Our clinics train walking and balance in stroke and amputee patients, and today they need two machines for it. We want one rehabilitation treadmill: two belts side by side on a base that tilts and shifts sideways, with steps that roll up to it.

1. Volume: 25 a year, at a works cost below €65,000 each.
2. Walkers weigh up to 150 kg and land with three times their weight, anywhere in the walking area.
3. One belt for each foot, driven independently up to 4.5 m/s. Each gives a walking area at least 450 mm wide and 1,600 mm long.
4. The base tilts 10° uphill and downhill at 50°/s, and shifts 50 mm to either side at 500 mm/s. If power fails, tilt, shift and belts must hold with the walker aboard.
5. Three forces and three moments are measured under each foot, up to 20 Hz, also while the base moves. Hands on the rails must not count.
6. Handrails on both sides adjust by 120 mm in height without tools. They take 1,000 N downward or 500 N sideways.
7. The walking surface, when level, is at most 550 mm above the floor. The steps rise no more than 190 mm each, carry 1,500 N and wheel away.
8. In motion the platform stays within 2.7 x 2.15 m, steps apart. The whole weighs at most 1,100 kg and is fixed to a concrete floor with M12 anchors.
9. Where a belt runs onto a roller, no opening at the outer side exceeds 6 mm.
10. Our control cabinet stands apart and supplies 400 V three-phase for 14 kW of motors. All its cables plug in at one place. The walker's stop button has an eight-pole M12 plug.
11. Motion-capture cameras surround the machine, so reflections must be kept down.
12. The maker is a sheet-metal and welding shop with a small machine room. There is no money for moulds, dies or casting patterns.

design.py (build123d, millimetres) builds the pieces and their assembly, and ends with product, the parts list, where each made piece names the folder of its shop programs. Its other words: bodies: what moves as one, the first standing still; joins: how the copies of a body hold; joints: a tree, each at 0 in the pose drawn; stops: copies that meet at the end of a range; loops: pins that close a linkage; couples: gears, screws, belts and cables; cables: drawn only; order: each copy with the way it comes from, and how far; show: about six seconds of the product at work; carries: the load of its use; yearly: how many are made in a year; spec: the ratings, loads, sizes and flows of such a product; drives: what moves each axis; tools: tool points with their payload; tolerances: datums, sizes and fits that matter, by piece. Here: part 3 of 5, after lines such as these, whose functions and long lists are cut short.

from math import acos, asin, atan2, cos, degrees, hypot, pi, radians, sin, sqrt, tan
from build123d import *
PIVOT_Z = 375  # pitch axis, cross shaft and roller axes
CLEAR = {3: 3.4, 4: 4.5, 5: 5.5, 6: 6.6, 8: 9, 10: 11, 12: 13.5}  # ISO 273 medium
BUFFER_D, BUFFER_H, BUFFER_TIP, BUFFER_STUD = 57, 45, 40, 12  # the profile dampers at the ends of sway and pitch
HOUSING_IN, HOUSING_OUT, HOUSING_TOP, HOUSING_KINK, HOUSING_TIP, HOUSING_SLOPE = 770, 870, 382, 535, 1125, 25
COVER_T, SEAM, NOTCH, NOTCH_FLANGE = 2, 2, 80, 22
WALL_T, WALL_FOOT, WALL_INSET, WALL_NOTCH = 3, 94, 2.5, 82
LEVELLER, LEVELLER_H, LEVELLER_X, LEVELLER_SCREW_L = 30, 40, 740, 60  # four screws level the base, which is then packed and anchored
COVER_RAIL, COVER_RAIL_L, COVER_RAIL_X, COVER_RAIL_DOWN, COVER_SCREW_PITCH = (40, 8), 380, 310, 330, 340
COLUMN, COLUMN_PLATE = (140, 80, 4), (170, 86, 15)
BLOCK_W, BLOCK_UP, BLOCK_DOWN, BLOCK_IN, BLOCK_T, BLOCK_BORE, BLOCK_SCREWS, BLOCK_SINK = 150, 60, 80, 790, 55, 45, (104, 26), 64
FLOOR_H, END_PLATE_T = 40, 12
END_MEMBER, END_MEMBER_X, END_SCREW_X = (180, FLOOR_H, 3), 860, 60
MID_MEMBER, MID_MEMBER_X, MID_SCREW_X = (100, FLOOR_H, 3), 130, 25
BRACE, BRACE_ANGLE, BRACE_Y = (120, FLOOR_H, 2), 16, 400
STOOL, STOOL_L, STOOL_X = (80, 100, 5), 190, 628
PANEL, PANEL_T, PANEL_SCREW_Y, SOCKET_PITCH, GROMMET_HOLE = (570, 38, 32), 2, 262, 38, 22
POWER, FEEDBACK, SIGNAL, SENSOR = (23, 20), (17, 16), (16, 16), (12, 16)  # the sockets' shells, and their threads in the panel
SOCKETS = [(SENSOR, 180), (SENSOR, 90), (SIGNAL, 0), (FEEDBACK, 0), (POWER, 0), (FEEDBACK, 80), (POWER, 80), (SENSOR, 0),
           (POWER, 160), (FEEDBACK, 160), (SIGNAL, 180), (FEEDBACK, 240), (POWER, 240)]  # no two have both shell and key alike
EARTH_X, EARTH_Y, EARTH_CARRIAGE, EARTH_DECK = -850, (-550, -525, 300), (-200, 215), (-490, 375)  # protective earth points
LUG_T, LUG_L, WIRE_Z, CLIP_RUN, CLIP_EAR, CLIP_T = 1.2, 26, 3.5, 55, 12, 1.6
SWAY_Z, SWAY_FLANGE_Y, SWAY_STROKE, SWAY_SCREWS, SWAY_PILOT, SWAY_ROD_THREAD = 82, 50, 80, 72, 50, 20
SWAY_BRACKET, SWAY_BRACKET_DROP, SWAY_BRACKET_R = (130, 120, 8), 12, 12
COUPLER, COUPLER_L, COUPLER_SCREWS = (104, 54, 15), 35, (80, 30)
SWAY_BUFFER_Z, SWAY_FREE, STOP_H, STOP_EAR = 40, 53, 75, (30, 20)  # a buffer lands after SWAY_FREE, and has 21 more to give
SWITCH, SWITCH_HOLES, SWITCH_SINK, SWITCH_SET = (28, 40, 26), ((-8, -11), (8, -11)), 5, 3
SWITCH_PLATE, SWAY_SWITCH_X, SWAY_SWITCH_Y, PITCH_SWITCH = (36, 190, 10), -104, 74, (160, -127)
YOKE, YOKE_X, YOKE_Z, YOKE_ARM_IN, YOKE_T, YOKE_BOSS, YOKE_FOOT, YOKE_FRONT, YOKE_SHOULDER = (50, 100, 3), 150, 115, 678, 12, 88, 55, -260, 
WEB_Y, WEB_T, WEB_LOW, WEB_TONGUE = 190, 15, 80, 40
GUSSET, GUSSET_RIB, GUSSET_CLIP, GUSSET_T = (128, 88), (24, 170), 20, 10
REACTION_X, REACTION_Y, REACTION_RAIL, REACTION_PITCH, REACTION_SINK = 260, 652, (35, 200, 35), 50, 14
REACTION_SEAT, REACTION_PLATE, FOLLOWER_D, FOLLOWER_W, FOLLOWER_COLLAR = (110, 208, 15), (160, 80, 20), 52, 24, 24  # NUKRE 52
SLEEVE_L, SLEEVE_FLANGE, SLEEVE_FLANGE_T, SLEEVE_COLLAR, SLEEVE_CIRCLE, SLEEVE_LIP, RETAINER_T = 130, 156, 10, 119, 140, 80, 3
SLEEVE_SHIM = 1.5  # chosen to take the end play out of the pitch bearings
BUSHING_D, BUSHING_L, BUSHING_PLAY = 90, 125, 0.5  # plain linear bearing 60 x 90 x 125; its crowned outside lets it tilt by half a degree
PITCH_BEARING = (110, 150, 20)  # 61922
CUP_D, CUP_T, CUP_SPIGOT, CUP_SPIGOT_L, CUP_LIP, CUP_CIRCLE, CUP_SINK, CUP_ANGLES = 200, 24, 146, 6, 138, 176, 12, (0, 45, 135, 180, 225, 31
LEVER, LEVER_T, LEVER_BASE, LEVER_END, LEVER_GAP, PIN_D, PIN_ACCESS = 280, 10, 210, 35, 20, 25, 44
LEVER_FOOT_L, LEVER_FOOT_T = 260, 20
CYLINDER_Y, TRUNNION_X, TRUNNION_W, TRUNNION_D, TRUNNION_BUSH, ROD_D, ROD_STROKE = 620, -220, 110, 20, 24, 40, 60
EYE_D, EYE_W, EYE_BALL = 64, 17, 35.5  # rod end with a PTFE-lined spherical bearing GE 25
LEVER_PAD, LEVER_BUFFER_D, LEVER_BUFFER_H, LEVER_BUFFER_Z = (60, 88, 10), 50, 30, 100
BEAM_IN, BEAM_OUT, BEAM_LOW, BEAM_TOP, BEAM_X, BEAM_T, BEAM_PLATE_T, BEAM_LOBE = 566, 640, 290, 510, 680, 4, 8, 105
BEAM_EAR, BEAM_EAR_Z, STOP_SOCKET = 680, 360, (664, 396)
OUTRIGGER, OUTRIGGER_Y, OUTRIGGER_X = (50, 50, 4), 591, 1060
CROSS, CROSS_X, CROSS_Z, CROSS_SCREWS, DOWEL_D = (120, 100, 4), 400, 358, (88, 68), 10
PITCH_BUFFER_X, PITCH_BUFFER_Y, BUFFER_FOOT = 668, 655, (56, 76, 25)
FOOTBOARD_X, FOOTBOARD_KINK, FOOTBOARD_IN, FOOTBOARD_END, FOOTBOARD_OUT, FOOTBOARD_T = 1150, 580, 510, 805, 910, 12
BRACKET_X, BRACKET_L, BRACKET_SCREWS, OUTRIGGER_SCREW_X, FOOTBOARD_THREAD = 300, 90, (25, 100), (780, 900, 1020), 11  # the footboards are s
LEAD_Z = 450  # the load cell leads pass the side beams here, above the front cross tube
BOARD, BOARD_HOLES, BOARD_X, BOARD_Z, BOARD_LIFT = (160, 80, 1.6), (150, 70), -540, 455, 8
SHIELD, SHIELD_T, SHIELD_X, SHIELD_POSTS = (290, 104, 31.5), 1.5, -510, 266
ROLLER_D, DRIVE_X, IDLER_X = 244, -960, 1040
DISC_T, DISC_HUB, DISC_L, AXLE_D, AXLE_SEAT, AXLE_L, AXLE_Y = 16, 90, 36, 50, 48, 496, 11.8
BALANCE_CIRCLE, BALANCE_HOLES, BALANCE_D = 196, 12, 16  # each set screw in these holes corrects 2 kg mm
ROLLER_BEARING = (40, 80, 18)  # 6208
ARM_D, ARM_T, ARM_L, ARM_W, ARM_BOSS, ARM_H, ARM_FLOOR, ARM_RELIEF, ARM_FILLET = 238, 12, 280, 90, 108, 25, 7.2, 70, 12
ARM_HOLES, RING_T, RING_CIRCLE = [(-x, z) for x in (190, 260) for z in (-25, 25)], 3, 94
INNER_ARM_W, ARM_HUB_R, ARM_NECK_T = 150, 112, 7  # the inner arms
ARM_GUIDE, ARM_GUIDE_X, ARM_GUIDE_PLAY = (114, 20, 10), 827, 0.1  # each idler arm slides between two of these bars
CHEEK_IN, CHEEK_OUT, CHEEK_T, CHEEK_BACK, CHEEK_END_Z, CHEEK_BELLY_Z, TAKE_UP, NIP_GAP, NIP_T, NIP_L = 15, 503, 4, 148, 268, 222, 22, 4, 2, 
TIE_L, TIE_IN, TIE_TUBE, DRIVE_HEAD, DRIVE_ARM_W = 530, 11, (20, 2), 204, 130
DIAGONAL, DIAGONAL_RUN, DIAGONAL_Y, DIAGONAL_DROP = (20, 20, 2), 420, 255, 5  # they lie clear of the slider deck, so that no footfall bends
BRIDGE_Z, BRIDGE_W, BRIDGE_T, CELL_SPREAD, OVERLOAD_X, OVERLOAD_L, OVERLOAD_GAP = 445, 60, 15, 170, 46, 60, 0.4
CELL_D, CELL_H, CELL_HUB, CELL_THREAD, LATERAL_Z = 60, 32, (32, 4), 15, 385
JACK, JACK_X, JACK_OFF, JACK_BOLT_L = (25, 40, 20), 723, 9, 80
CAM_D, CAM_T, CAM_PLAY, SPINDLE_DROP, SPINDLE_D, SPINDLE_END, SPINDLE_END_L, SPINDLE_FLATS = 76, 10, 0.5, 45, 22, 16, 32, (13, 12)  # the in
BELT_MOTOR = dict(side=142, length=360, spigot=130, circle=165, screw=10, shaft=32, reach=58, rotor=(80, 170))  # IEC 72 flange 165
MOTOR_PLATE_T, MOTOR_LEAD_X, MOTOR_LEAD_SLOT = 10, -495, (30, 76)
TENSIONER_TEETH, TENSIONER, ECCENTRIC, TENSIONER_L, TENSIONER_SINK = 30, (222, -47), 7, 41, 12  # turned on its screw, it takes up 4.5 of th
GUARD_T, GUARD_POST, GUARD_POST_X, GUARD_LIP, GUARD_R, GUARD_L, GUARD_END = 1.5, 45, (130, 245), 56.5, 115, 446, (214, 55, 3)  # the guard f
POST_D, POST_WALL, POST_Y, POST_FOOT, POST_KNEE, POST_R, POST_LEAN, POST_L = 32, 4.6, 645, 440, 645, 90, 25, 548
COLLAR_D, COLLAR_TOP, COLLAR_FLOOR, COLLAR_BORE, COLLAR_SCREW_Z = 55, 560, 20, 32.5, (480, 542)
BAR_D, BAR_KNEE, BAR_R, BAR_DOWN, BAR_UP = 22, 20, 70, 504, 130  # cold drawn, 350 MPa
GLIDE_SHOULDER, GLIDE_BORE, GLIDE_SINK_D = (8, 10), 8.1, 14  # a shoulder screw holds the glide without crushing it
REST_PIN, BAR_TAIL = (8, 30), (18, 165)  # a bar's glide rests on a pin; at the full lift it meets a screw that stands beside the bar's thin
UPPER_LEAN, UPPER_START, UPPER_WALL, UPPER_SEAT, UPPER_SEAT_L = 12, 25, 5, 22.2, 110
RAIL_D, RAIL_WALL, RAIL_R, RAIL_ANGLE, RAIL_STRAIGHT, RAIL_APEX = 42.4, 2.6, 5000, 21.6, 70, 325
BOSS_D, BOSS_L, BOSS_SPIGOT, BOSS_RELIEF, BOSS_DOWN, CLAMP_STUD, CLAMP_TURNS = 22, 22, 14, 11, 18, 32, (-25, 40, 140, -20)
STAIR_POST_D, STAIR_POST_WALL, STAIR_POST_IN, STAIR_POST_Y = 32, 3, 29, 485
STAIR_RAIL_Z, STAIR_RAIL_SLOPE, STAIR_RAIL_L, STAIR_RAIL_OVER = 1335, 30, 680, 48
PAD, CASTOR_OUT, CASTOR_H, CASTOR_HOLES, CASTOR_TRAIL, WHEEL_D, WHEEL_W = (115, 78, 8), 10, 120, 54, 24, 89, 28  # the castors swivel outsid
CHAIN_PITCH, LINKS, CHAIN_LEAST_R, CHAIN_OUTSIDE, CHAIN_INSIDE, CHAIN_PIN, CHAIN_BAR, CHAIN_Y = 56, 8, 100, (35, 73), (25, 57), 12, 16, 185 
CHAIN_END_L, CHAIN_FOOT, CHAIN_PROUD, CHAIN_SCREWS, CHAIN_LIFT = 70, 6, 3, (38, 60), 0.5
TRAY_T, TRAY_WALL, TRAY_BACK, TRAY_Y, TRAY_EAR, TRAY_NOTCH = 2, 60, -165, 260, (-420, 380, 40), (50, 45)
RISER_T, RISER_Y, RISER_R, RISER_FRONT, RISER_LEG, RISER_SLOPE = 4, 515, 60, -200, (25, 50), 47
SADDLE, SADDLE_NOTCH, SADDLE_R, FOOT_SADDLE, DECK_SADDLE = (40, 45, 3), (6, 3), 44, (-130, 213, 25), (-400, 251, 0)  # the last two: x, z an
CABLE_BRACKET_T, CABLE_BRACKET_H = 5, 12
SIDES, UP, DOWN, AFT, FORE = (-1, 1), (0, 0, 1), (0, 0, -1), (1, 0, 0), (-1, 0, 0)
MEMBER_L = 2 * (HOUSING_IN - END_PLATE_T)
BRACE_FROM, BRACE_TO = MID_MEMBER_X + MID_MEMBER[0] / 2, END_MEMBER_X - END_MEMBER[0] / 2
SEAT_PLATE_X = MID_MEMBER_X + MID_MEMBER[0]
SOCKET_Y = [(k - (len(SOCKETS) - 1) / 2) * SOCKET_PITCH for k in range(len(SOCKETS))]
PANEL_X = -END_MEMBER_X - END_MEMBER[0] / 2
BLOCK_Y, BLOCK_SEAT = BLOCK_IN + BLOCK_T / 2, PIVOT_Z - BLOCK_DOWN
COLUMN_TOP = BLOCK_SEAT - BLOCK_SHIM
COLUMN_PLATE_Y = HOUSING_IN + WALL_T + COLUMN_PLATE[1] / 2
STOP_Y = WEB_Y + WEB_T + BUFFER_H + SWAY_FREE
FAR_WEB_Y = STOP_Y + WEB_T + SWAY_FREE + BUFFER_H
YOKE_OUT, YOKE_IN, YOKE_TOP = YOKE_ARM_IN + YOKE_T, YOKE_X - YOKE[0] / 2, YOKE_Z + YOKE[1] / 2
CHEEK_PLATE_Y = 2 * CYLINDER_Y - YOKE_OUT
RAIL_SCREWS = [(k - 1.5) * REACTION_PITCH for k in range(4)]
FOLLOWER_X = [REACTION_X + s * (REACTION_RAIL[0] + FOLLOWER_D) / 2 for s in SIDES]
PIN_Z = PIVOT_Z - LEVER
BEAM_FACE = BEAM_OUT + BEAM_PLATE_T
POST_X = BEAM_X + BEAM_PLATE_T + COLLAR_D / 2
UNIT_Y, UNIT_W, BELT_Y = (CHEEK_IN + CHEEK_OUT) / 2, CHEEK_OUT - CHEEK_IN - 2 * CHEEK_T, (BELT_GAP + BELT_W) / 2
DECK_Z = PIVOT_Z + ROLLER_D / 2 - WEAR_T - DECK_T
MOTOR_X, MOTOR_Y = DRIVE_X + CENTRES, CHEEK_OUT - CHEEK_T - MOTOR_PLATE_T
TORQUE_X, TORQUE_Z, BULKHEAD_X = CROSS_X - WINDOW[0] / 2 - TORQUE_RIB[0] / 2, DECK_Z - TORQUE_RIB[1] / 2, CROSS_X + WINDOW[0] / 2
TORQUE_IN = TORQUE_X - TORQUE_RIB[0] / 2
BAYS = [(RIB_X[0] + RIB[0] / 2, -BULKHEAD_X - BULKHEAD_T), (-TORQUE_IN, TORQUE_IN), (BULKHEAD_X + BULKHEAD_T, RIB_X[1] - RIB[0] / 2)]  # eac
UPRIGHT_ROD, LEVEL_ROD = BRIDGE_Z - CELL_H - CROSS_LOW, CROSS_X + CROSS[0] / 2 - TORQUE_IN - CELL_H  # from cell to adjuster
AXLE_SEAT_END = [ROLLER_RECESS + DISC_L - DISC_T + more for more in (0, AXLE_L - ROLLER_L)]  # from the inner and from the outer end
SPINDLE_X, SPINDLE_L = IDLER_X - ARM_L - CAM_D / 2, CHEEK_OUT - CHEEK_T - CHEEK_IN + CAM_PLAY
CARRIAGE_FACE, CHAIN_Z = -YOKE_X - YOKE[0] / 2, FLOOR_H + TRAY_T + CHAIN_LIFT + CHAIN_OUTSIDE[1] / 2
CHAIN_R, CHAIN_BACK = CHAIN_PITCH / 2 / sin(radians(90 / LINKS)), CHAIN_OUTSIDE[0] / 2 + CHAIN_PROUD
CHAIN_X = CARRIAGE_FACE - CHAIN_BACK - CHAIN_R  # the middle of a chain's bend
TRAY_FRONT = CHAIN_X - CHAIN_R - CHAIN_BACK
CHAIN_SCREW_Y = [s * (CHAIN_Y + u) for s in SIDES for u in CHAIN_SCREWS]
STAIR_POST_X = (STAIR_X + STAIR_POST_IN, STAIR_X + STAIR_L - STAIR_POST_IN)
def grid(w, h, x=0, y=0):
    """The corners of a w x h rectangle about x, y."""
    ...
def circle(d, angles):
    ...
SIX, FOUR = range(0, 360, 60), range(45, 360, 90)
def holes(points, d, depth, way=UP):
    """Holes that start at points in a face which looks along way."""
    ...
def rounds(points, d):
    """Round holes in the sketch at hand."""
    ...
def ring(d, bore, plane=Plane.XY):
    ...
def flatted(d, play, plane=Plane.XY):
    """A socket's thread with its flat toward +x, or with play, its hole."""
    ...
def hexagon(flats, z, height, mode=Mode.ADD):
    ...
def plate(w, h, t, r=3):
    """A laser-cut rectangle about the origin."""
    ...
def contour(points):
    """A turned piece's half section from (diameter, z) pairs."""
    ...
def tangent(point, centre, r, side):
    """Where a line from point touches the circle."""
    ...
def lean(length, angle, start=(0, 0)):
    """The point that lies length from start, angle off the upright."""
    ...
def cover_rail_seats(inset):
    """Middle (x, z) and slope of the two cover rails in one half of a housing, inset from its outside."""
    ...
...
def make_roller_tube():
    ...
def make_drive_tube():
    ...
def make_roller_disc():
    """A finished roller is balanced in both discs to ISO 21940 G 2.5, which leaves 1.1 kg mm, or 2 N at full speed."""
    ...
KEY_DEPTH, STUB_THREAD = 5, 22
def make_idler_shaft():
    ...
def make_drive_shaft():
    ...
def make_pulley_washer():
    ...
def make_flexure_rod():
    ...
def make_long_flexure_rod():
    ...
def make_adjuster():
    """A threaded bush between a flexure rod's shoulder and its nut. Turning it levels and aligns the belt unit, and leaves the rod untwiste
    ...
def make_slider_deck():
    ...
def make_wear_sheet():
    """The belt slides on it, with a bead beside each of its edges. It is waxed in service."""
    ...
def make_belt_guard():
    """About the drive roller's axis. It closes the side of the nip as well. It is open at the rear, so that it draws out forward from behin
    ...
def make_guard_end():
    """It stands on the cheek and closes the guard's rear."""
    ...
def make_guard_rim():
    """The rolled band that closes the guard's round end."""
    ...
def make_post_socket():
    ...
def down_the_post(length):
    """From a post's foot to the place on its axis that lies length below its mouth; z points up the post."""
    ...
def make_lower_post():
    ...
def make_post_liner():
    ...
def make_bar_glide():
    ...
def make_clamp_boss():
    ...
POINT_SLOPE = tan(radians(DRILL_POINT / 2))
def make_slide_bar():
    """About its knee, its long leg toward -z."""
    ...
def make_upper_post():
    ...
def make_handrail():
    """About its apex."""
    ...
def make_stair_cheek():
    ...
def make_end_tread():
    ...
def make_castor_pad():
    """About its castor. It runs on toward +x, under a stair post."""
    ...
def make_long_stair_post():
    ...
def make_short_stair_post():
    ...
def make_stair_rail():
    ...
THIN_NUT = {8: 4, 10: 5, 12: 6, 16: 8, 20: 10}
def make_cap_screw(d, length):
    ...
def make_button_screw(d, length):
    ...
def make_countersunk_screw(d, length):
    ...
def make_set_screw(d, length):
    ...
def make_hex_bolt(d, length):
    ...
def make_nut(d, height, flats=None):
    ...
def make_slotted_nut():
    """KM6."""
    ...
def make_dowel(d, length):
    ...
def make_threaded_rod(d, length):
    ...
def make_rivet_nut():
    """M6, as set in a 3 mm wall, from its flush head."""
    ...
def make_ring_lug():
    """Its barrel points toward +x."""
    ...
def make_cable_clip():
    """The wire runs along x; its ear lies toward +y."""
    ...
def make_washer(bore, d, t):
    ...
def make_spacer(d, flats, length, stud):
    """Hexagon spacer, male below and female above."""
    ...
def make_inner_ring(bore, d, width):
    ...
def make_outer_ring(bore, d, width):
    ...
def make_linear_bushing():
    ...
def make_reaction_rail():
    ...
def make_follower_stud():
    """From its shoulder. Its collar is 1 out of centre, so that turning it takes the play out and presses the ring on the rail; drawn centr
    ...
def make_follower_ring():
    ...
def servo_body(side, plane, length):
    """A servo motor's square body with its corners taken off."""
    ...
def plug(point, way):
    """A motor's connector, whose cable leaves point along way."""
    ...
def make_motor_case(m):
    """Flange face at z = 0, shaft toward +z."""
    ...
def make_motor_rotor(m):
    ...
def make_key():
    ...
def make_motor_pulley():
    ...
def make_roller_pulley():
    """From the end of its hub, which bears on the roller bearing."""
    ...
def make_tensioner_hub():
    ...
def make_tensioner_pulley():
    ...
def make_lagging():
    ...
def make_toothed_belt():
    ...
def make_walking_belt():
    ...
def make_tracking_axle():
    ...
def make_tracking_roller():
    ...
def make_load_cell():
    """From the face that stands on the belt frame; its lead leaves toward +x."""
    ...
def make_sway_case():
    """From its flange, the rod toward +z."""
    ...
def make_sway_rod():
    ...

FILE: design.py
def make_rod_coupler():
    """From its flange, the rod toward +z. The ball and slide inside it, which let the rod stand 2 off and askew, are left off."""
    with BuildPart() as p:
        plate(*COUPLER, 6)
        hexagon(41, COUPLER[2], COUPLER_L - COUPLER[2])
        holes([(0, 0, COUPLER_L)], SWAY_ROD_THREAD, SWAY_ROD_THREAD + 3)
        holes([(*q, COUPLER[2]) for q in grid(*COUPLER_SCREWS)], 8, COUPLER[2])
    return p.part


CYLINDER_PLUGS = [(-330, -70, -24), (-385, -70, 0)]  # power and feedback


def make_cylinder_case():
    """About its trunnions, the rod toward +x."""
    with BuildPart() as p:
        for side, r, x0, x1 in ((90, 10, -185, 50), (100, 12, -241, -185), (110, 10, -255, -241)):
            with BuildSketch(Plane.YZ.offset(x0)):
                RectangleRounded(side, side, r)
            extrude(amount=x1 - x0)
        servo_body(110, Plane.YZ.offset(-255), -225)
        with BuildSketch(Plane.YZ.offset(-480)):
            Circle(45)
        extrude(amount=-50)
        Box(70, TRUNNION_W, 96)
        for x, y, z in CYLINDER_PLUGS:  # each is angled toward the trunnions, and stands on a foot
            plug((x, y, z), AFT)
            with Locations((x - 32, y + 15, z)):
                Box(24, 30, 24)
        holes([(30, 0, 0)], 60.06, 80 + 2 * ROD_STROKE, AFT)
        holes([(50, 0, 0)], ROD_D + 0.06, 20, AFT)
        for s in SIDES:
            holes([(0, s * TRUNNION_W / 2, 0)], 16, 24, (0, s, 0))
    return p.part


def make_cylinder_rod():
    eye, neck = -TRUNNION_X, -TRUNNION_X - 55
    with BuildPart() as p:
        with BuildSketch(Plane.YZ.offset(30 - ROD_STROKE)):
            Circle(30)
        extrude(amount=-80)
        with BuildSketch(Plane.YZ.offset(30 - ROD_STROKE)):
            Circle(ROD_D / 2)
        extrude(amount=ROD_STROKE - 30 + neck)
        with BuildSketch(Plane.XZ):
            with Locations((eye, 0)):
                Circle(EYE_D / 2)
                Rectangle(eye - neck, 32, align=(Align.MAX, Align.CENTER))
        extrude(amount=EYE_W / 2, both=True)
        with Locations(Plane((eye, 0, 0), z_dir=(0, 1, 0))):
            Sphere(EYE_BALL / 2 + 0.03, mode=Mode.SUBTRACT)
    return p.part


def make_eye_ball():
    with BuildPart() as p:
        Sphere(EYE_BALL / 2)
        Box(EYE_D, EYE_D, LEVER_GAP, mode=Mode.INTERSECT)
        Hole(PIN_D / 2)
    return p.part


TRUNNION_GRIP = 16


def make_shoulder_screw(d, grip, size):
    """Head and thread as ISO 7379, from its shoulder."""
    length, head, height, key = {6: (11, 13, 5.5, 4), 16: (20, 30, 14, 10)}[size]
    with BuildPart() as p:
        revolve(contour([(0, -length), (size - 1, -length), (size, 0.5 - length), (size, 0), (d - 0.04, 0), (d - 0.04, grip), (head, grip), (head, grip + height), (0, grip + height)]))
        hexagon(key, grip + height, -0.8 * key, Mode.SUBTRACT)
    return p.part


def make_trunnion_bush():
    with BuildPart() as p:
        revolve(contour([(TRUNNION_D, -2.5), (32, -2.5), (32, 0), (TRUNNION_BUSH + 0.04, 0), (TRUNNION_BUSH + 0.04, YOKE_T), (TRUNNION_D, YOKE_T)]))  # r6
    return p.part


def make_buffer():
    with BuildPart() as p:
        revolve(contour([(0, -BUFFER_STUD), (10, -BUFFER_STUD), (10, 0), (BUFFER_TIP, 0), (BUFFER_D, BUFFER_H / 3), (BUFFER_D, 2 * BUFFER_H / 3), (BUFFER_TIP, BUFFER_H), (0, BUFFER_H)]))
    return p.part


LEVER_BUFFER_STUD = LEVER_PAD[2] - 1


def make_lever_buffer():
    d, high, stud = LEVER_BUFFER_D, LEVER_BUFFER_H, LEVER_BUFFER_STUD
    with BuildPart() as p:
        revolve(contour([(0, -stud), (10, -stud), (10, 0), (d, 0), (d, high - 2), (d - 4, high), (0, high)]))
    return p.part


def make_limit_switch():
    with BuildPart() as p:
        with BuildSketch():
            RectangleRounded(*SWITCH[:2], 3)
        extrude(amount=SWITCH[2])
        for width, depth in ((CLEAR[4], SWITCH[2]), (8, SWITCH_SINK)):  # its trip point is set in these slots
            with BuildSketch(Plane.XY.offset(SWITCH[2])):
                with Locations(*SWITCH_HOLES):
                    SlotCenterToCenter(2 * SWITCH_SET, width, rotation=90)
            extrude(amount=-depth, mode=Mode.SUBTRACT)
    return p.part


SOCKET_STEM, SOCKET_NUT = 14, {16: (3, 19), 20: (4, 24)}


def make_socket(kind, key):
    """From the panel's face; key is the angle at which it is coded."""
    shell, d = kind
    with BuildPart() as p:
        revolve(contour([(0, 0), (shell, 0), (shell, 22), (shell - 3, 22), (shell - 3, 10), (0, 10)]))
        hexagon(d + 5, 0, 5)
        extrude(flatted(d, 0), amount=-SOCKET_STEM)
        with PolarLocations(shell / 2 - 1.5, 1, key):
            with Locations((0, 0, 16)):
                Box(2, 2, 12)
    return p.part


def make_grommet(t):
    with BuildPart() as p:
        revolve(contour([(16, -2), (27, -2), (27, 0), (GROMMET_HOLE, 0), (GROMMET_HOLE, t), (24, t), (GROMMET_HOLE, t + 2), (16, t + 2)]))
    return p.part


def chain_sides(first, last, pin=None, eye=None):
    """The two side plates of an energy chain from x = first to last. At x = pin they are halved inward and carry pins, at x = eye outward and have holes."""
    (high, wide), inside = CHAIN_OUTSIDE, CHAIN_INSIDE[1]
    for s in SIDES:
        face, parting = (Plane.XY.offset(s * z) for z in (inside / 2, (inside + wide) / 4))
        with BuildSketch(face) as side_plate:
            Polygon((first, -high / 2), (last, -high / 2), (last, high / 2), (first, high / 2), align=None)
            with Locations(*((x, 0) for x in (pin, eye) if x is not None)):
                Circle(high / 2)
        extrude(side_plate.sketch, amount=(wide - inside) / 2, dir=(0, 0, s))
        for x, way in ((pin, s), (eye, -s)):
            if x is not None:
                with BuildSketch(parting.offset(-0.1 * way)) as lap:
                    with Locations((x, 0)):
                        Circle(high / 2 + 0.3)
                        Rectangle(CHAIN_BAR, high)
                        if way == s:
                            Circle(CHAIN_PIN / 2, mode=Mode.SUBTRACT)
                extrude(lap.sketch, amount=(wide - inside) / 4 + 0.1, dir=(0, 0, way), mode=Mode.SUBTRACT)
    if eye is not None:
        holes([(eye, 0, wide / 2)], CHAIN_PIN + 0.2, wide)


def make_chain_link():
    """From its pins toward +x. Its separators, and the stops that hold its least radius, are left off."""
    bar = (CHAIN_OUTSIDE[0] - CHAIN_INSIDE[0]) / 2
    with BuildPart() as p:
        chain_sides(0, CHAIN_PITCH, pin=0, eye=CHAIN_PITCH)
        with Locations(*((CHAIN_PITCH / 2, s * (CHAIN_INSIDE[0] + bar) / 2) for s in SIDES)):
            Box(CHAIN_BAR, bar, CHAIN_INSIDE[1])
    return p.part


def make_chain_end(way):
    """From its hinge: the moving end runs toward +x, the fixed end toward -x. Its foot lies toward -y, and the cables are tied to it."""
    long = CHAIN_END_L - CHAIN_PITCH / 2
    with BuildPart() as p:
        chain_sides(*sorted((0, way * CHAIN_END_L)), **{"pin" if way > 0 else "eye": 0})
        with Locations((way * (CHAIN_END_L - long / 2), CHAIN_FOOT / 2 - CHAIN_BACK)):
            Box(long, CHAIN_FOOT, CHAIN_INSIDE[1])
        holes([(way * x, -CHAIN_BACK, 0) for x in CHAIN_SCREWS], CLEAR[6], CHAIN_FOOT, (0, -1, 0))
    return p.part


def make_clamp_lever():
    with BuildPart() as p:
        revolve(contour([(0, -CLAMP_STUD), (2, -CLAMP_STUD), (5.5, 1.75 / POINT_SLOPE - CLAMP_STUD), (5.5, 2 - CLAMP_STUD), (10, 3 - CLAMP_STUD), (10, 0), (20, 0), (20, 8), (24, 10), (24, 34), (20, 37), (0, 37)]))
        u, w = lean(1, 85)
        with BuildSketch(Plane((0, 0, 22), x_dir=(0, 1, 0), z_dir=(u, 0, w))):
            RectangleRounded(18, 13, 5)
        extrude(amount=88)
    return p.part


def make_tube_cap():
    with BuildPart() as p:
        bore = RAIL_D - 2 * RAIL_WALL
        ribs = [point for z in (-12, -8, -4) for point in ((bore + 0.6, z), (bore + 0.6, z + 1), (bore - 1, z + 1))]
        revolve(contour([(0, 0), (bore - 6, 0), (bore - 6, -14), (bore - 1, -14), *ribs, (bore - 1, 0), (RAIL_D, 0), (RAIL_D, 2), (RAIL_D - 6, 4), (0, 5)]))
    return p.part


def kingpin_line(gap):
    return [(0, -19 - gap), (24 + gap, -19 - gap), (24 + gap, -15 + gap), (14 + gap, -15 + gap), (14 + gap, -9 + gap), (0, -9 + gap)]


def make_castor_plate():
    with BuildPart() as p:
        with BuildSketch():
            RectangleRounded(CASTOR_HOLES + 16, CASTOR_HOLES + 16, 8)
            rounds(grid(CASTOR_HOLES, CASTOR_HOLES), CLEAR[6])
        extrude(amount=-3)
        Cylinder(27, 9, align=(Align.CENTER, Align.CENTER, Align.MAX))
        revolve(contour(kingpin_line(0)))
    return p.part

def make_castor_fork():
    axle = (CASTOR_TRAIL, WHEEL_D / 2 - CASTOR_H)
    with BuildPart() as p:
        revolve(contour([(0, -9.05), (58, -9.05), (58, -24), (0, -24)]))
        with BuildSketch(Plane.XZ):
            with BuildLine():
                a, b = tangent((-22, -20), axle, 11, 1), tangent((24, -20), axle, 11, -1)
                Polyline(a, (-22, -20), (24, -20), b)
                ThreePointArc(b, (axle[0], axle[1] - 11), a)
            make_face()
        extrude(amount=WHEEL_W / 2 + 4, both=True)
        with Locations((0, 0, -24)):
            Box(200, WHEEL_W + 1, 200, align=(Align.CENTER, Align.CENTER, Align.MAX), mode=Mode.SUBTRACT)
        with Locations(Plane((axle[0], 0, axle[1]), z_dir=(0, 1, 0))):
            Cylinder(5, WHEEL_W + 20)
        with Locations(Location((axle[0], -WHEEL_W / 2 - 8, axle[1] + 10), (0, -6, 0))):  # the brake's rocker with its two tabs
            Box(110, 3, 14)
            with Locations((-56, -2, 6), (56, -2, 6)):
                Box(20, 16, 4)
        revolve(contour(kingpin_line(0.06)), mode=Mode.SUBTRACT)
    return p.part


def make_castor_wheel():
    with BuildPart() as p:
        Cylinder(WHEEL_D / 2, WHEEL_W)
        fillet(p.edges().filter_by(GeomType.CIRCLE), 6)
        for s in SIDES:
            extrude(ring(60, 24, Plane.XY.offset(s * WHEEL_W / 2)), amount=-s * 6, mode=Mode.SUBTRACT)
        Hole(5.04)
    return p.part


# ---------------------------------------------------------------- places

def at(x, y, z, way=UP, across=None):
    """A piece's origin at x, y, z, its z axis along way and its x axis along across."""
    return Location(Plane((x, y, z), x_dir=across or (AFT if way[0] == 0 else (0, 1, 0)), z_dir=way))


def out(s):
    return (0, s, 0)


def upright(y0, y1, x=0, z=PIVOT_Z):
    """A plate that is drawn lying stands along the machine between y0 and y1."""
    return at(x, max(y0, y1), z, out(-1))


def both(*places):
    """Places on the left, then the same on the right after half a turn."""
    return [turn * place for turn in (Location(), Rot(0, 0, 180)) for place in places]


def post(s, k):
    """A handrail post's foot on side s at end k; its x points inward."""
    return at(k * POST_X, s * POST_Y, POST_FOOT, UP, out(-s))


def rail(s):
    y, z = lean(RAIL_APEX, UPPER_LEAN, lean(POST_L + BAR_KNEE, POST_LEAN, (-POST_Y, POST_KNEE)))
    return Pos(0, -s * y, z) * Rot(s * UPPER_LEAN, 0, 0)


def stair_rail(s):
    return Pos(STAIR_POST_X[0], s * STAIR_POST_Y, STAIR_RAIL_Z) * Rot(0, 90 + STAIR_RAIL_SLOPE, 0) * Pos(0, 0, -STAIR_RAIL_OVER)


CORNERS = [(s, k) for s in SIDES for k in SIDES]
TRUNNION_CORNER = (1, -1)  # right front
ROLLERS = [(s, x) for s in SIDES for x in (DRIVE_X, IDLER_X)]
UPRIGHT_CELLS = [(-CROSS_X, UNIT_Y), (CROSS_X, UNIT_Y - CELL_SPREAD), (CROSS_X, UNIT_Y + CELL_SPREAD)]


def links(s):
    """The six cells that are screwed to a belt frame: three upright ones, the fore-aft one, and two lateral ones. z points along their rods."""
    return [*(at(x, s * y, BRIDGE_Z, DOWN, out(s)) for x, y in UPRIGHT_CELLS), at(TORQUE_IN, s * UNIT_Y, CROSS_Z, AFT, out(s)),
            *(at(k * TORQUE_X, s * (BEAM_FACE - LEVEL_ROD - CELL_H), LATERAL_Z, out(s), DOWN) for k in SIDES)]


def link_seats(s):
    """Where their rods end in the carrier."""
    return [link * (Pos(0, 0, CELL_H + UPRIGHT_ROD) * Rot(0, 0, 90) if n < 3 else Pos(0, 0, CELL_H + LEVEL_ROD)) for n, link in enumerate(links(s))]


def diagonal_place(s, bay):
    return Pos(sum(BAYS[bay]) / 2, s * DIAGONAL_Y, DECK_Z - DIAGONAL_DROP - DIAGONAL[1] / 2) * Rot(180 * ((bay > 0) == (s > 0)), 0, 0) * Rot(0, 0, -DIAGONALS[bay][1])


def arm(s, x, outer):
    return at(x, s * (CHEEK_OUT + ARM_T if outer else CHEEK_IN - ARM_T), PIVOT_Z, out(-s if outer else s), AFT if x > 0 else FORE)


def axle(s, x):
    return at(x, s * AXLE_Y, PIVOT_Z, out(s))


def belt_motor(s):
    return at(MOTOR_X, s * MOTOR_Y, PIVOT_Z, out(s))


def key_seat(d, z):
    return at(d / 2 - KEY_DEPTH, 0, z, AFT, UP)


def guard(s):
    return at(DRIVE_X, s * (CHEEK_OUT + ARM_T + GUARD_POST + GUARD_T), PIVOT_Z, out(-s))


def sleeve(s):
    return at(0, s * (YOKE_OUT + SLEEVE_SHIM + SLEEVE_FLANGE_T), PIVOT_Z, out(-s))


def gusset_place(s, k):
    return at(k * (YOKE_IN + 2) + (k + s) * GUSSET_T / 2, s * YOKE_ARM_IN, YOKE_TOP, (-s, 0, 0), out(-s))


def cup(s):
    return at(0, s * (BEAM_FACE + CUP_T), PIVOT_Z, out(-s))


def spindle(s):
    """Its cam stands upright, in the middle of the take-up."""
    return at(SPINDLE_X, s * (CHEEK_IN - CAM_PLAY), PIVOT_Z - SPINDLE_DROP, out(s), UP)


def chain_pins(s):
    """An energy chain's hinges from its fixed end on, each with its x along the chain. It lies in a half circle toward the middle, wider than its least bend."""
    bend = [lean(CHAIN_R, 270 - 180 * k / LINKS, (CHAIN_X, CHAIN_Y)) for k in range(LINKS + 1)]
    plan = [Vector(x, s * y) for x, y in (*bend, (CHAIN_X + CHAIN_R, CHAIN_Y + CHAIN_END_L))]
    return [at(a.X, a.Y, CHAIN_Z, (0, 0, s), b - a) for a, b in zip(plan, plan[1:])]


SADDLES = [FOOT_SADDLE, (SADDLE_R, PIVOT_Z - SADDLE[0] / 2, -90), (*lean(SADDLE[0] / 2, -90 - RISER_SLOPE, lean(SADDLE_R, -RISER_SLOPE, (0, PIVOT_Z))), RISER_SLOPE), DECK_SADDLE]


def saddle_place(s, n):
    """Three lie on a riser, and the last under the side beam."""
    x, z, slope = SADDLES[n]
    return Pos(x, s * (RISER_Y + SADDLE[1] / 2), z) * Rot(0, -slope, 0) * Pos(0, 0, -SADDLE[2])


def earth_holes(n):
    """x and z of the screws of earth lug n and of its wire's clip."""
    return [(place.position.X, place.position.Z) for place in (EARTH_POINTS[n - 1], CLIP_SCREWS[n - 2])]


FLIP = Rot(180, 0, 0)
SWAY_PLACE = at(0, SWAY_FLANGE_Y, SWAY_Z, out(1))
CYLINDER_PLACE = Pos(TRUNNION_X, CYLINDER_Y, PIN_Z)
PIN_PLACE = at(0, CYLINDER_Y + PIN_CLAMP / 2, PIN_Z, out(-1))
LEVER_PAD_PLACE = at(YOKE_IN, CYLINDER_Y, YOKE_Z, FORE, out(-1))
SWITCH_PLATE_PLACE = Pos(SWAY_SWITCH_X, WEB_Y + WEB_T / 2, FLOOR_H)
SWITCH_PLACES = [*(SWITCH_PLATE_PLACE * Pos(x, y, SWITCH_PLATE[2]) * Rot(0, 0, 90 - 90 * turn) for x, y, turn in SWAY_SWITCHES),
                 *(at(s * PITCH_SWITCH[0], -YOKE_ARM_IN, PIVOT_Z + PITCH_SWITCH[1], out(1), FORE) for s in SIDES)]
SOCKET_PLACES = [*(at(PANEL_X - PANEL[2], y, FLOOR_H / 2, FORE) for y in SOCKET_Y), at(-BEAM_X - BEAM_PLATE_T, -STOP_SOCKET[0], STOP_SOCKET[1], FORE, UP)]
SOCKET_NUTS = {d: [place * FLIP * Pos(0, 0, PANEL_T) for place, (kind, _) in zip(SOCKET_PLACES, SOCKETS) if kind[1] == d] for d in SOCKET_NUT}
BOARD_PLACES = [at(BOARD_X, s * BEAM_FACE, BOARD_Z, out(s)) for s in SIDES]
ARM_SCREWS = [[arm(s, DRIVE_X, outer) * Pos(u, v, ARM_T + CHEEK_T + outer * MOTOR_PLATE_T) for s in SIDES for u, v in ARM_HOLES] for outer in (0, 1)]
TIES = [at(IDLER_X + u, s * (CHEEK_OUT + ARM_T), PIVOT_Z + v, out(s)) for s in SIDES for u, v in ARM_HOLES]  # they clamp both arms of an idler from outside
ARM_GUIDES = [at(ARM_GUIDE_X, s * y, PIVOT_Z + k * ((w + ARM_GUIDE[1]) / 2 + ARM_GUIDE_PLAY), out(s * way))
              for s in SIDES for y, w, way in ((CHEEK_IN, INNER_ARM_W, -1), (CHEEK_OUT, ARM_W, 1)) for k in SIDES]
TENSIONERS = [at(DRIVE_X + TENSIONER[0], s * (CHEEK_OUT + ARM_T), PIVOT_Z + TENSIONER[1], out(s)) for s in SIDES]
PITCH_STOPS = [(-1, -1), (-1, 1), (1, 1)]  # side and end; at the right front the cylinder lies under the beam, and the lever has a buffer instead
BUFFER_FEET = [at(k * PITCH_BUFFER_X, s * PITCH_BUFFER_Y, BEAM_LOW, DOWN, (-s, 0, 0)) for s, k in PITCH_STOPS]
EARTH_POINTS = [*(Pos(EARTH_X, y, FLOOR_H) for y in EARTH_Y), at(EARTH_CARRIAGE[0], -YOKE_ARM_IN, EARTH_CARRIAGE[1], out(1), DOWN), at(EARTH_DECK[0], -BEAM_FACE, EARTH_DECK[1], out(-1), DOWN)]
CLIPS = [EARTH_POINTS[n - 1] * Pos(CLIP_RUN, 0, 0) * Rot(0, 0, 180 * (n == 1)) for n in (1, 2, 4, 5)]  # they take the loops' pull off the lugs
CLIP_SCREWS = [clip * Pos(0, CLIP_EAR, 0) for clip in CLIPS]
MOTOR_SCREWS = [belt_motor(s) * Pos(*q, MOTOR_PLATE_T) for s in SIDES for q in circle(BELT_MOTOR["circle"], FOUR)]
ROLLER_BEARINGS = [axle(s, x) * Pos(0, 0, z) for s, x in ROLLERS for z in (0, AXLE_L - ROLLER_BEARING[2])]
DISC_PLACES = (Pos(0, 0, AXLE_SEAT_END[0] - DISC_L), Pos(0, 0, AXLE_L - AXLE_SEAT_END[1] + DISC_L) * FLIP)
BALANCE_SCREWS = [axle(s, x) * place * Pos(*q, 0) * FLIP for s, x in ROLLERS for place in DISC_PLACES for q in circle(BALANCE_CIRCLE, (0, 180))]  # they go where the balancing machine asks; two are drawn opposed
OVERLOADS = [(x + k * OVERLOAD_X, s * y) for s in SIDES for x, y in UPRIGHT_CELLS for k in SIDES]
LEVELLERS = both(*(Pos(k * LEVELLER_X, -HOUSING_IN - WALL_T - LEVELLER / 2, 0) for k in SIDES))
MOUTHS = [post(s, k) * down_the_post(0) for s, k in CORNERS]
CLAMPS = [mouth * Pos(0, 0, -BOSS_DOWN) * Rot(0, -90, 0) for mouth in MOUTHS]

if __name__ == "__main__":
    right_cover, left_cover, side_wall, cover_rail, column, column_plate = make_right_cover(), make_left_cover(), make_side_wall(), make_cover_rail(), make_column(), make_column_plate()
    end_block, mid_member, wide_plate, narrow_plate, brace, stool = make_end_block(), make_mid_member(), make_wide_end_plate(), make_narrow_end_plate(), make_brace(), make_stop_stool()
    carriage_arm, web, gusset, sway_sleeve, retainer, leveller = make_carriage_arm(), make_carriage_web(), make_carriage_gusset(), make_sleeve(), make_bushing_retainer(), make_levelling_block()
    beam_channel, beam_plate, beam_end, buffer_foot = make_beam_channel(), make_beam_plate(), make_beam_end(), make_buffer_foot()
    outrigger, cross_tube, cross_plate, housing, lever, footboard = make_outrigger(), make_cross_tube(), make_cross_tube_plate(), make_pitch_bearing_housing(), make_pitch_lever(), make_footboard()
    board, shield, outer_cheek, inner_cheek, rib, torque_rib, bridge = make_amplifier_board(), make_amplifier_shield(), make_outer_cheek(), make_inner_cheek(), make_rib(), make_torque_rib(), make_bridge()
    front_bulkhead, rear_bulkhead, diagonals = make_front_bulkhead(), make_rear_bulkhead(), (make_front_diagonal(), make_middle_diagonal(), make_rear_diagonal())
    motor_plate, jack, arm_guide, nip_plate, thrust_pad = make_motor_plate(), make_jack_block(), make_arm_guide(), make_nip_plate(), make_thrust_pad()
    tension_spindle, tension_cam, riser, saddle = make_tension_spindle(), make_tension_cam(), make_cable_riser(), make_cable_saddle()
    chain_link, fixed_end, moving_end, chain_nut, washer16 = make_chain_link(), make_chain_end(-1), make_chain_end(1), make_nut(6, 7.2), make_washer(17, 30, 3)
    inner_arm, drive_arm, bearing_ring, tube, drive_tube, lagging, disc = make_roller_arm(), make_drive_arm(), make_bearing_ring(), make_roller_tube(), make_drive_tube(), make_lagging(), make_roller_disc()
    idler_shaft, drive_shaft, pulley_washer, idler_arm, tie_tube = make_idler_shaft(), make_drive_shaft(), make_pulley_washer(), make_idler_arm(), make_tie_tube()
    rod, long_rod, adjuster, slotted_nut = make_flexure_rod(), make_long_flexure_rod(), make_adjuster(), make_slotted_nut()
    weld_bush, block_shim, sleeve_shim, link_pad, tapped_pad, guard_end = make_weld_bush(), make_block_shim(), make_sleeve_shim(), make_link_pad(), make_tapped_pad(), make_guard_end()
    rivet_nut, lug, clip, tie_rod, tie_nut = make_rivet_nut(), make_ring_lug(), make_cable_clip(), make_threaded_rod(10, TIE_L), make_nut(10, 11.4)
    deck, wear_sheet, belt_guard, guard_rim, bracket, cable_bracket = make_slider_deck(), make_wear_sheet(), make_belt_guard(), make_guard_rim(), make_footboard_bracket(), make_cable_bracket()
    post_socket, lower_post, boss, bar, upper_post, handrail = make_post_socket(), make_lower_post(), make_clamp_boss(), make_slide_bar(), make_upper_post(), make_handrail()
    liner, glide, glide_screw, rest_pin, dowel = make_post_liner(), make_bar_glide(), make_shoulder_screw(*GLIDE_SHOULDER, 6), make_dowel(*REST_PIN), make_dowel(DOWEL_D, END_PLATE_T + BEAM_PLATE_T)
    stair_cheek, end_tread, pad, long_post, short_post, sloping_rail = make_stair_cheek(), make_end_tread(), make_castor_pad(), make_long_stair_post(), make_short_stair_post(), make_stair_rail()
    follower_stud, follower_ring, bushing, bush, trunnion_screw, switch = make_follower_stud(), make_follower_ring(), make_linear_bushing(), make_trunnion_bush(), make_shoulder_screw(TRUNNION_D, TRUNNION_GRIP, 16), make_limit_switch()
    sockets, socket_nut = [make_socket(*coding) for coding in SOCKETS], {d: make_nut(d, *sizes) for d, sizes in SOCKET_NUT.items()}
    motor, rotor, key, small_pulley, large_pulley = make_motor_case(BELT_MOTOR), make_motor_rotor(BELT_MOTOR), make_key(), make_motor_pulley(), make_roller_pulley()
    tensioner_hub, tensioner_pulley, buffer = make_tensioner_hub(), make_tensioner_pulley(), make_buffer()
    toothed_belt, walking_belt, track_axle, track_roller, cell = make_toothed_belt(), make_walking_belt(), make_tracking_axle(), make_tracking_roller(), make_load_cell()
    roller_inner, roller_outer, pitch_inner, pitch_outer = make_inner_ring(*ROLLER_BEARING), make_outer_ring(*ROLLER_BEARING), make_inner_ring(*PITCH_BEARING), make_outer_ring(*PITCH_BEARING)
    floor_grommet, beam_grommet, plate_grommet = make_grommet(END_MEMBER[2]), make_grommet(BEAM_T), make_grommet(BEAM_PLATE_T)
    clamp_lever, cap, castor_plate, castor_fork, wheel = make_clamp_lever(), make_tube_cap(), make_castor_plate(), make_castor_fork(), make_castor_wheel()
    board_spacer, shield_spacer, guard_spacer = make_spacer(3, 5.5, BOARD_LIFT, 6), make_spacer(4, 7, SHIELD[2] - SHIELD_T, 6), make_spacer(6, 10, GUARD_POST, 10)
    panel_spacer = make_spacer(6, 10, PANEL[2] - PANEL_T, 12)
    m = {size: make_cap_screw(*size) for size in ((3, 6), (4, 30), (6, 12), (8, 20), (8, 25), (10, 16), (10, 20), (10, 25), (10, 40), (12, 20), (12, 25), (12, 35), (12, 90))}
    button = {size: make_button_screw(*size) for size in ((4, 8), (5, 12), (6, 10), (6, 12), (6, 20), (8, 10), (8, 16), (8, 25), (10, 20))}
    grub = {size: make_set_screw(*size) for size in ((6, 6), (6, 8), (8, 10), (10, 30), (10, OVERLOAD_L), (12, LEVELLER_SCREW_L), (BALANCE_D, DISC_T))}
    deck_screw, castor_bolt, jack_bolt, washer10 = make_countersunk_screw(6, 35), make_hex_bolt(6, 10), make_hex_bolt(8, JACK_BOLT_L), make_washer(10.5, 20, 2)
    thin_nut = {d: make_nut(d, height) for d, height in THIN_NUT.items()}

    assembly = Compound(children=[
        # floor frame
        Pos(-END_MEMBER_X, 0, FLOOR_H / 2) * make_front_member(),  # Front member-1
        Pos(END_MEMBER_X, 0, FLOOR_H / 2) * make_rear_member(),  # Rear member-1
        *[Pos(k * MID_MEMBER_X, 0, FLOOR_H / 2) * Rot(0, 0, 90 - 90 * k) * mid_member for k in SIDES],  # Mid member
        *[at(k * END_MEMBER_X, s * MEMBER_L / 2, FLOOR_H / 2, out(s)) * wide_plate for s, k in CORNERS],  # Wide end plate
        *[at(x, s * MEMBER_L / 2, FLOOR_H / 2, out(s)) * narrow_plate for s, x in [*((s, k * MID_MEMBER_X) for s, k in CORNERS), (1, SEAT_PLATE_X)]],  # Narrow end plate
        *[Pos(k * (BRACE_FROM + BRACE_TO) / 2, s * BRACE_Y, FLOOR_H / 2) * Rot(90 + 90 * s * -k, 0, 0) * Rot(0, 0, -BRACE_ANGLE) * brace for s, k in CORNERS],  # Brace
        at(PANEL_X - PANEL[2], 0, FLOOR_H / 2, AFT) * make_connector_panel(),  # Connector panel-1
        *[at(PANEL_X - PANEL[2], s * PANEL_SCREW_Y, FLOOR_H / 2, FORE) * button[6, 12] for s in SIDES],  # Panel screw
        *[at(PANEL_X, s * PANEL_SCREW_Y, FLOOR_H / 2, FORE) * panel_spacer for s in SIDES],  # Panel spacer
        *[at(PANEL_X, s * PANEL_SCREW_Y, FLOOR_H / 2, FORE) * rivet_nut for s in SIDES],  # Panel rivet nut
        SOCKET_PLACES[0] * sockets[0],  # Pitch switch socket-1
        SOCKET_PLACES[1] * sockets[1],  # Stop circuit socket-1
        SOCKET_PLACES[2] * sockets[2],  # Left amplifier socket-1
        SOCKET_PLACES[3] * sockets[3],  # Left feedback socket-1
        SOCKET_PLACES[4] * sockets[4],  # Left power socket-1
        SOCKET_PLACES[5] * sockets[5],  # Sway feedback socket-1
        SOCKET_PLACES[6] * sockets[6],  # Sway power socket-1
        SOCKET_PLACES[7] * sockets[7],  # Sway switch socket-1
        SOCKET_PLACES[8] * sockets[8],  # Right power socket-1
        SOCKET_PLACES[9] * sockets[9],  # Right feedback socket-1
        SOCKET_PLACES[10] * sockets[10],  # Right amplifier socket-1
        SOCKET_PLACES[11] * sockets[11],  # Pitch feedback socket-1
        SOCKET_PLACES[12] * sockets[12],  # Pitch power socket-1
        *[place * socket_nut[POWER[1]] for place in SOCKET_NUTS[POWER[1]]],  # Power socket nut
        *[place * socket_nut[SIGNAL[1]] for place in SOCKET_NUTS[SIGNAL[1]] + [SOCKET_PLACES[-1] * FLIP * Pos(0, 0, BEAM_PLATE_T)]],  # Signal socket nut
        *[at(x, y, FLOOR_H / 2, way) * floor_grommet for y in SOCKET_Y for x, way in ((PANEL_X, AFT), (-BRACE_TO, FORE))],  # Floor grommet
        *[place * weld_bush for place in EARTH_POINTS[:3] + CLIP_SCREWS[:2]],  # Weld bush
        *[place * lug for place in EARTH_POINTS],  # Earth lug
        *[place * Pos(0, 0, LUG_T) * button[8, 10] for place in EARTH_POINTS],  # Earth screw
        *[place * clip for place in CLIPS],  # Cable clip
        *[place * Pos(0, 0, CLIP_T) * button[8, 10] for place in CLIP_SCREWS],  # Clip screw
        # base housings
        *[place * side_wall for place in both(at(0, -HOUSING_IN, 0, out(-1)))],  # Side wall
        *[place * column for place in both(Pos(0, -HOUSING_IN - WALL_T - COLUMN[1] / 2, WALL_T + COLUMN_PLATE[2]))],  # Column
        *[place * column_plate for place in both(Pos(0, -COLUMN_PLATE_Y - WALL_T, WALL_T), Pos(0, -COLUMN_PLATE_Y, COLUMN_TOP - COLUMN_PLATE[2]))],  # Column plate
        *[place * cover_rail for place in both(*(Pos(k * x, -HOUSING_IN - WALL_T - COVER_RAIL[0] / 2, z) * Rot(0, k * slope, 0) for k in SIDES for (x, z), slope in cover_rail_seats(COVER_T + COVER_RAIL[1])))],  # Cover rail
        *[at(k * STOOL_X, s * HOUSING_IN, STOOL[1] / 2, out(-s)) * stool for s, k in PITCH_STOPS],  # Stop stool
        *[place * Pos(0, 0, 2 * WALL_T) * leveller for place in LEVELLERS],  # Levelling block
        *[place * Pos(0, 0, LEVELLER_SCREW_L) * grub[12, LEVELLER_SCREW_L] for place in LEVELLERS],  # Levelling screw
        *[at(x, s * (HOUSING_IN + WALL_T), FLOOR_H / 2, out(s)) * m[10, 20] for s in SIDES for x in MEMBER_SCREW_X + SEAT_SCREW_X * (s > 0)],  # Frame screw, thread lock
        *[place * right_cover for place in both(at(0, -HOUSING_OUT, 0, out(1), FORE))],  # Right cover
        *[place * left_cover for place in both(at(0, -HOUSING_OUT, 0, out(1), FORE))],  # Left cover
        *[place * button[6, 10] for place in both(*(Pos(k * x, -HOUSING_IN - WALL_T - COVER_RAIL[0] / 2, z) * Rot(0, k * slope, 0) for k in SIDES for (x, z), slope in cover_screw_seats()))],  # Cover screw

        *[Pos(0, s * BLOCK_Y, COLUMN_TOP) * block_shim for s in SIDES],  # Block shim
        *[place * end_block for place in both(at(0, -BLOCK_IN - BLOCK_T, PIVOT_Z, out(1), FORE))],  # End block
        *[Pos(*q, PIVOT_Z + BLOCK_UP - BLOCK_SINK) * m[12, 90] for s in SIDES for q in grid(*BLOCK_SCREWS, 0, s * BLOCK_Y)],  # Block screw
        *[Pos(0, s * BLOCK_Y, PIVOT_Z + BLOCK_UP) * grub[10, 30] for s in SIDES],  # Shaft set screw, thread lock
        at(0, 0, PIVOT_Z, out(1)) * make_cross_shaft(),  # Cross shaft-1
        # sway drive
        at(0, SWAY_FLANGE_Y + SWAY_BRACKET[2], SWAY_Z - SWAY_BRACKET_DROP, out(-1), UP) * make_sway_bracket(),  # Sway bracket-1
        upright(STOP_Y, STOP_Y + WEB_T, 0, 0) * make_stop_plate(),  # Stop plate-1
        SWITCH_PLATE_PLACE * make_switch_plate(),  # Switch plate-1
        Pos(REACTION_X, REACTION_Y, 0) * make_reaction_seat(),  # Reaction seat-1
        Pos(REACTION_X, REACTION_Y, REACTION_SEAT[2]) * make_reaction_rail(),  # Reaction rail-1
        *[Pos(REACTION_X, REACTION_Y + y, REACTION_SEAT[2] + REACTION_RAIL[2] - REACTION_SINK) * m[12, 35] for y in RAIL_SCREWS],  # Rail screw, thread lock
        SWAY_PLACE * make_sway_case(),  # Sway cylinder-1
        SWAY_PLACE * make_sway_rod(),  # Sway cylinder rod-1
        *[SWAY_PLACE * Pos(*q, SWAY_BRACKET[2]) * m[10, 25] for q in grid(SWAY_SCREWS, SWAY_SCREWS)],  # Sway cylinder screw, thread lock
        at(0, WEB_Y, SWAY_Z, out(-1)) * make_rod_coupler(),  # Rod coupler, thread lock-1
        *[at(x, WEB_Y + WEB_T, z, out(1)) * m[8, 25] for x, z in grid(*COUPLER_SCREWS, 0, SWAY_Z)],  # Coupler screw, thread lock
        *[place * switch for place in SWITCH_PLACES],  # Limit switch
        *[place * Pos(*q, SWITCH[2] - SWITCH_SINK) * m[4, 30] for place in SWITCH_PLACES for q in SWITCH_HOLES],  # Switch screw
        # sway carriage
        Pos(YOKE_X, 0, YOKE_Z) * make_long_carriage_tube(),  # Long carriage tube-1
        Pos(-YOKE_X, 0, YOKE_Z) * make_short_carriage_tube(),  # Short carriage tube-1
        *[upright(s * YOKE_ARM_IN, s * YOKE_OUT) * carriage_arm for s in SIDES],  # Carriage arm
        upright(CHEEK_PLATE_Y, CHEEK_PLATE_Y + YOKE_T, 0, PIN_Z) * make_trunnion_cheek(),  # Trunnion cheek-1
        *[upright(y, y + WEB_T, 0, 0) * web for y in (WEB_Y, FAR_WEB_Y)],  # Carriage web
        *[at(0, y, SWAY_BUFFER_Z, out(s)) * buffer for y, s in ((WEB_Y + WEB_T, 1), (FAR_WEB_Y, -1))],  # Sway buffer
        *[gusset_place(s, k) * gusset for s, k in CORNERS if (s, k) != TRUNNION_CORNER],  # Carriage gusset
        gusset_place(*TRUNNION_CORNER) * make_trunnion_gusset(),  # Trunnion gusset-1
        Pos(REACTION_X, REACTION_Y, YOKE_FOOT) * make_reaction_plate(),  # Reaction plate-1
        *[Pos(x, REACTION_Y, YOKE_FOOT) * follower_stud for x in FOLLOWER_X],  # Cam follower stud
        *[Pos(x, REACTION_Y, YOKE_FOOT) * follower_ring for x in FOLLOWER_X],  # Cam follower ring
        *[Pos(x, REACTION_Y, YOKE_FOOT + REACTION_PLATE[2]) * thin_nut[20] for x in FOLLOWER_X],  # Follower nut, thread lock
        LEVER_PAD_PLACE * make_lever_pad(),  # Lever pad-1
        LEVER_PAD_PLACE * Pos(0, LEVER_BUFFER_Z - YOKE_Z, LEVER_PAD[2]) * make_lever_buffer(),  # Lever buffer-1
        *[sleeve(s) * Pos(0, 0, SLEEVE_FLANGE_T) * sleeve_shim for s in SIDES],  # Sleeve shim
        *[sleeve(s) * sway_sleeve for s in SIDES],  # Sleeve
        *[sleeve(s) * Pos(0, 0, BUSHING_PLAY) * bushing for s in SIDES],  # Linear bushing
        *[sleeve(s) * FLIP * retainer for s in SIDES],  # Bushing retainer
        *[sleeve(s) * FLIP * Pos(*q, RETAINER_T) * button[8, 25] for s in SIDES for q in circle(SLEEVE_CIRCLE, SIX)],  # Sleeve screw
        # cable ways
        Pos(0, 0, FLOOR_H) * make_chain_tray(),  # Chain tray-1
        *[chain_pins(s)[0] * Rot(0, 0, -90 / LINKS) * fixed_end for s in SIDES],  # Chain fixed end
        *[place * chain_link for s in SIDES for place in chain_pins(s)[:-1]],  # Chain link
        *[chain_pins(s)[-1] * moving_end for s in SIDES],  # Chain moving end
        *[at(TRAY_FRONT + CHAIN_FOOT, y, CHAIN_Z, AFT) * button[6, 20] for y in CHAIN_SCREW_Y],  # Tray screw
        *[at(TRAY_FRONT - TRAY_T, y, CHAIN_Z, FORE) * chain_nut for y in CHAIN_SCREW_Y],  # Tray nut
        *[at(CARRIAGE_FACE, y, CHAIN_Z, FORE) * rivet_nut for y in CHAIN_SCREW_Y],  # Chain rivet nut
        *[at(CARRIAGE_FACE - CHAIN_FOOT, y, CHAIN_Z, FORE) * button[6, 20] for y in CHAIN_SCREW_Y],  # Chain screw, thread lock
        *[upright(s * (RISER_Y - RISER_T), s * RISER_Y) * riser for s in SIDES],  # Cable riser
        *[saddle_place(s, n) * saddle for s in SIDES for n in range(len(SADDLES))],  # Cable saddle
        # pitch drive
        *[cup(s) * pitch_inner for s in SIDES],  # Pitch bearing inner ring
        *[cup(s) * pitch_outer for s in SIDES],  # Pitch bearing outer ring
        *[cup(s) * housing for s in SIDES],  # Pitch bearing housing
        *[cup(s) * Pos(*q, CUP_SINK) * FLIP * m[8, 20] for s in SIDES for q in circle(CUP_CIRCLE, CUP_ANGLES)],  # Housing screw
        CYLINDER_PLACE * make_cylinder_case(),  # Pitch cylinder-1
        CYLINDER_PLACE * make_cylinder_rod(),  # Pitch cylinder rod-1
        at(0, CYLINDER_Y, PIN_Z, out(1)) * make_eye_ball(),  # Rod end ball-1
        *[at(TRUNNION_X, CYLINDER_Y + s * (YOKE_ARM_IN - CYLINDER_Y), PIN_Z, out(s)) * bush for s in SIDES],  # Trunnion bush
        *[at(TRUNNION_X, CYLINDER_Y + s * TRUNNION_W / 2, PIN_Z, out(s)) * trunnion_screw for s in SIDES],  # Trunnion screw, thread lock
        Pos(0, (BEAM_IN + BEAM_OUT) / 2, BEAM_LOW - LEVER_FOOT_T) * make_lever_foot(),  # Lever foot-1
        *[upright(CYLINDER_Y + s * LEVER_GAP / 2, CYLINDER_Y + s * (LEVER_GAP / 2 + LEVER_T), 0, PIN_Z) * lever for s in SIDES],  # Pitch lever
        PIN_PLACE * make_lever_pin(),  # Lever pin-1
        PIN_PLACE * Pos(0, 0, PIN_CLAMP) * make_washer(*PIN_WASHER),  # Pin washer-1
        PIN_PLACE * Pos(0, 0, PIN_CLAMP + PIN_WASHER[2]) * make_nut(PIN_THREAD, 19.6),  # Pin nut-1
        *[place * buffer_foot for place in BUFFER_FEET],  # Buffer foot
        *[place * Pos(0, 0, BUFFER_FOOT[2]) * buffer for place in BUFFER_FEET],  # Pitch buffer
        # carrier
        *[place * beam_channel for place in both(at(0, -BEAM_IN, (BEAM_TOP + BEAM_LOW) / 2, out(-1)))],  # Beam channel
        *[upright(s * BEAM_OUT, s * BEAM_FACE) * beam_plate for s in SIDES],  # Beam plate
        *[at(k * (BEAM_X + BEAM_PLATE_T / 2) - s * BEAM_PLATE_T / 2, s * BEAM_IN, BEAM_LOW, (s, 0, 0), out(s)) * beam_end for s, k in CORNERS],  # Beam end
        *[at(k * (BEAM_X + BEAM_PLATE_T), s * OUTRIGGER_Y, BEAM_TOP - OUTRIGGER[1] / 2, UP, (k, 0, 0)) * outrigger for s, k in CORNERS],  # Outrigger
        *[at(k * BRACKET_X, s * BEAM_FACE, BEAM_TOP - OUTRIGGER[1] / 2, UP, out(s)) * bracket for s, k in CORNERS],  # Footboard bracket
        *[at(DECK_SADDLE[0] - s * CABLE_BRACKET_T / 2, 0, 0, (s, 0, 0), out(s)) * cable_bracket for s in SIDES],  # Cable bracket
        *[at(k * POST_X, s * POST_Y, POST_FOOT - COLLAR_FLOOR, UP, out(s)) * post_socket for s, k in CORNERS],  # Post socket
        *[Pos(k * CROSS_X, 0, CROSS_Z) * cross_tube for k in SIDES],  # Cross tube
        *[at(k * CROSS_X, s * CROSS_L / 2, CROSS_Z, out(s)) * cross_plate for s, k in CORNERS],  # Cross tube plate
        *[seat * tapped_pad for s in SIDES for seat in link_seats(s)],  # Tapped pad
        *[at(x, s * BEAM_FACE, z, out(s)) * m[12, 20] for s, k in CORNERS for x, z in grid(*CROSS_SCREWS, k * CROSS_X, CROSS_Z)],  # Beam screw, thread lock
        *[at(k * CROSS_X + x, s * CROSS_L / 2, CROSS_Z, out(s)) * dowel for s, k in CORNERS for x in CROSS_DOWELS],  # Beam dowel
        SOCKET_PLACES[-1] * sockets[1],  # Stop button socket-1
        *[at(-CROSS_X, s * BEAM_IN, LEAD_Z, out(s)) * beam_grommet for s in SIDES],  # Beam grommet
        *[at(-CROSS_X, s * BEAM_FACE, LEAD_Z, out(-s)) * plate_grommet for s in SIDES],  # Plate grommet
        *[place * Pos(0, 0, BOARD_LIFT) * board for place in BOARD_PLACES],  # Amplifier board
        *[place * Pos(*q, 0) * board_spacer for place in BOARD_PLACES for q in grid(*BOARD_HOLES)],  # Board spacer
        *[place * Pos(*q, BOARD_LIFT + BOARD[2]) * m[3, 6] for place in BOARD_PLACES for q in grid(*BOARD_HOLES)],  # Board screw
        *[at(SHIELD_X, s * (BEAM_FACE + SHIELD[2]), BOARD_Z, out(-s)) * shield for s in SIDES],  # Amplifier shield
        *[at(x, s * BEAM_FACE, z, out(s)) * shield_spacer for s in SIDES for x, z in SHIELD_SCREWS],  # Shield spacer
        *[at(x, s * (BEAM_FACE + SHIELD[2]), z, out(s)) * button[4, 8] for s in SIDES for x, z in SHIELD_SCREWS],  # Shield screw
        *[at(0, s * FOOTBOARD_IN, BEAM_TOP, UP, (s, 0, 0)) * footboard for s in SIDES],  # Footboard
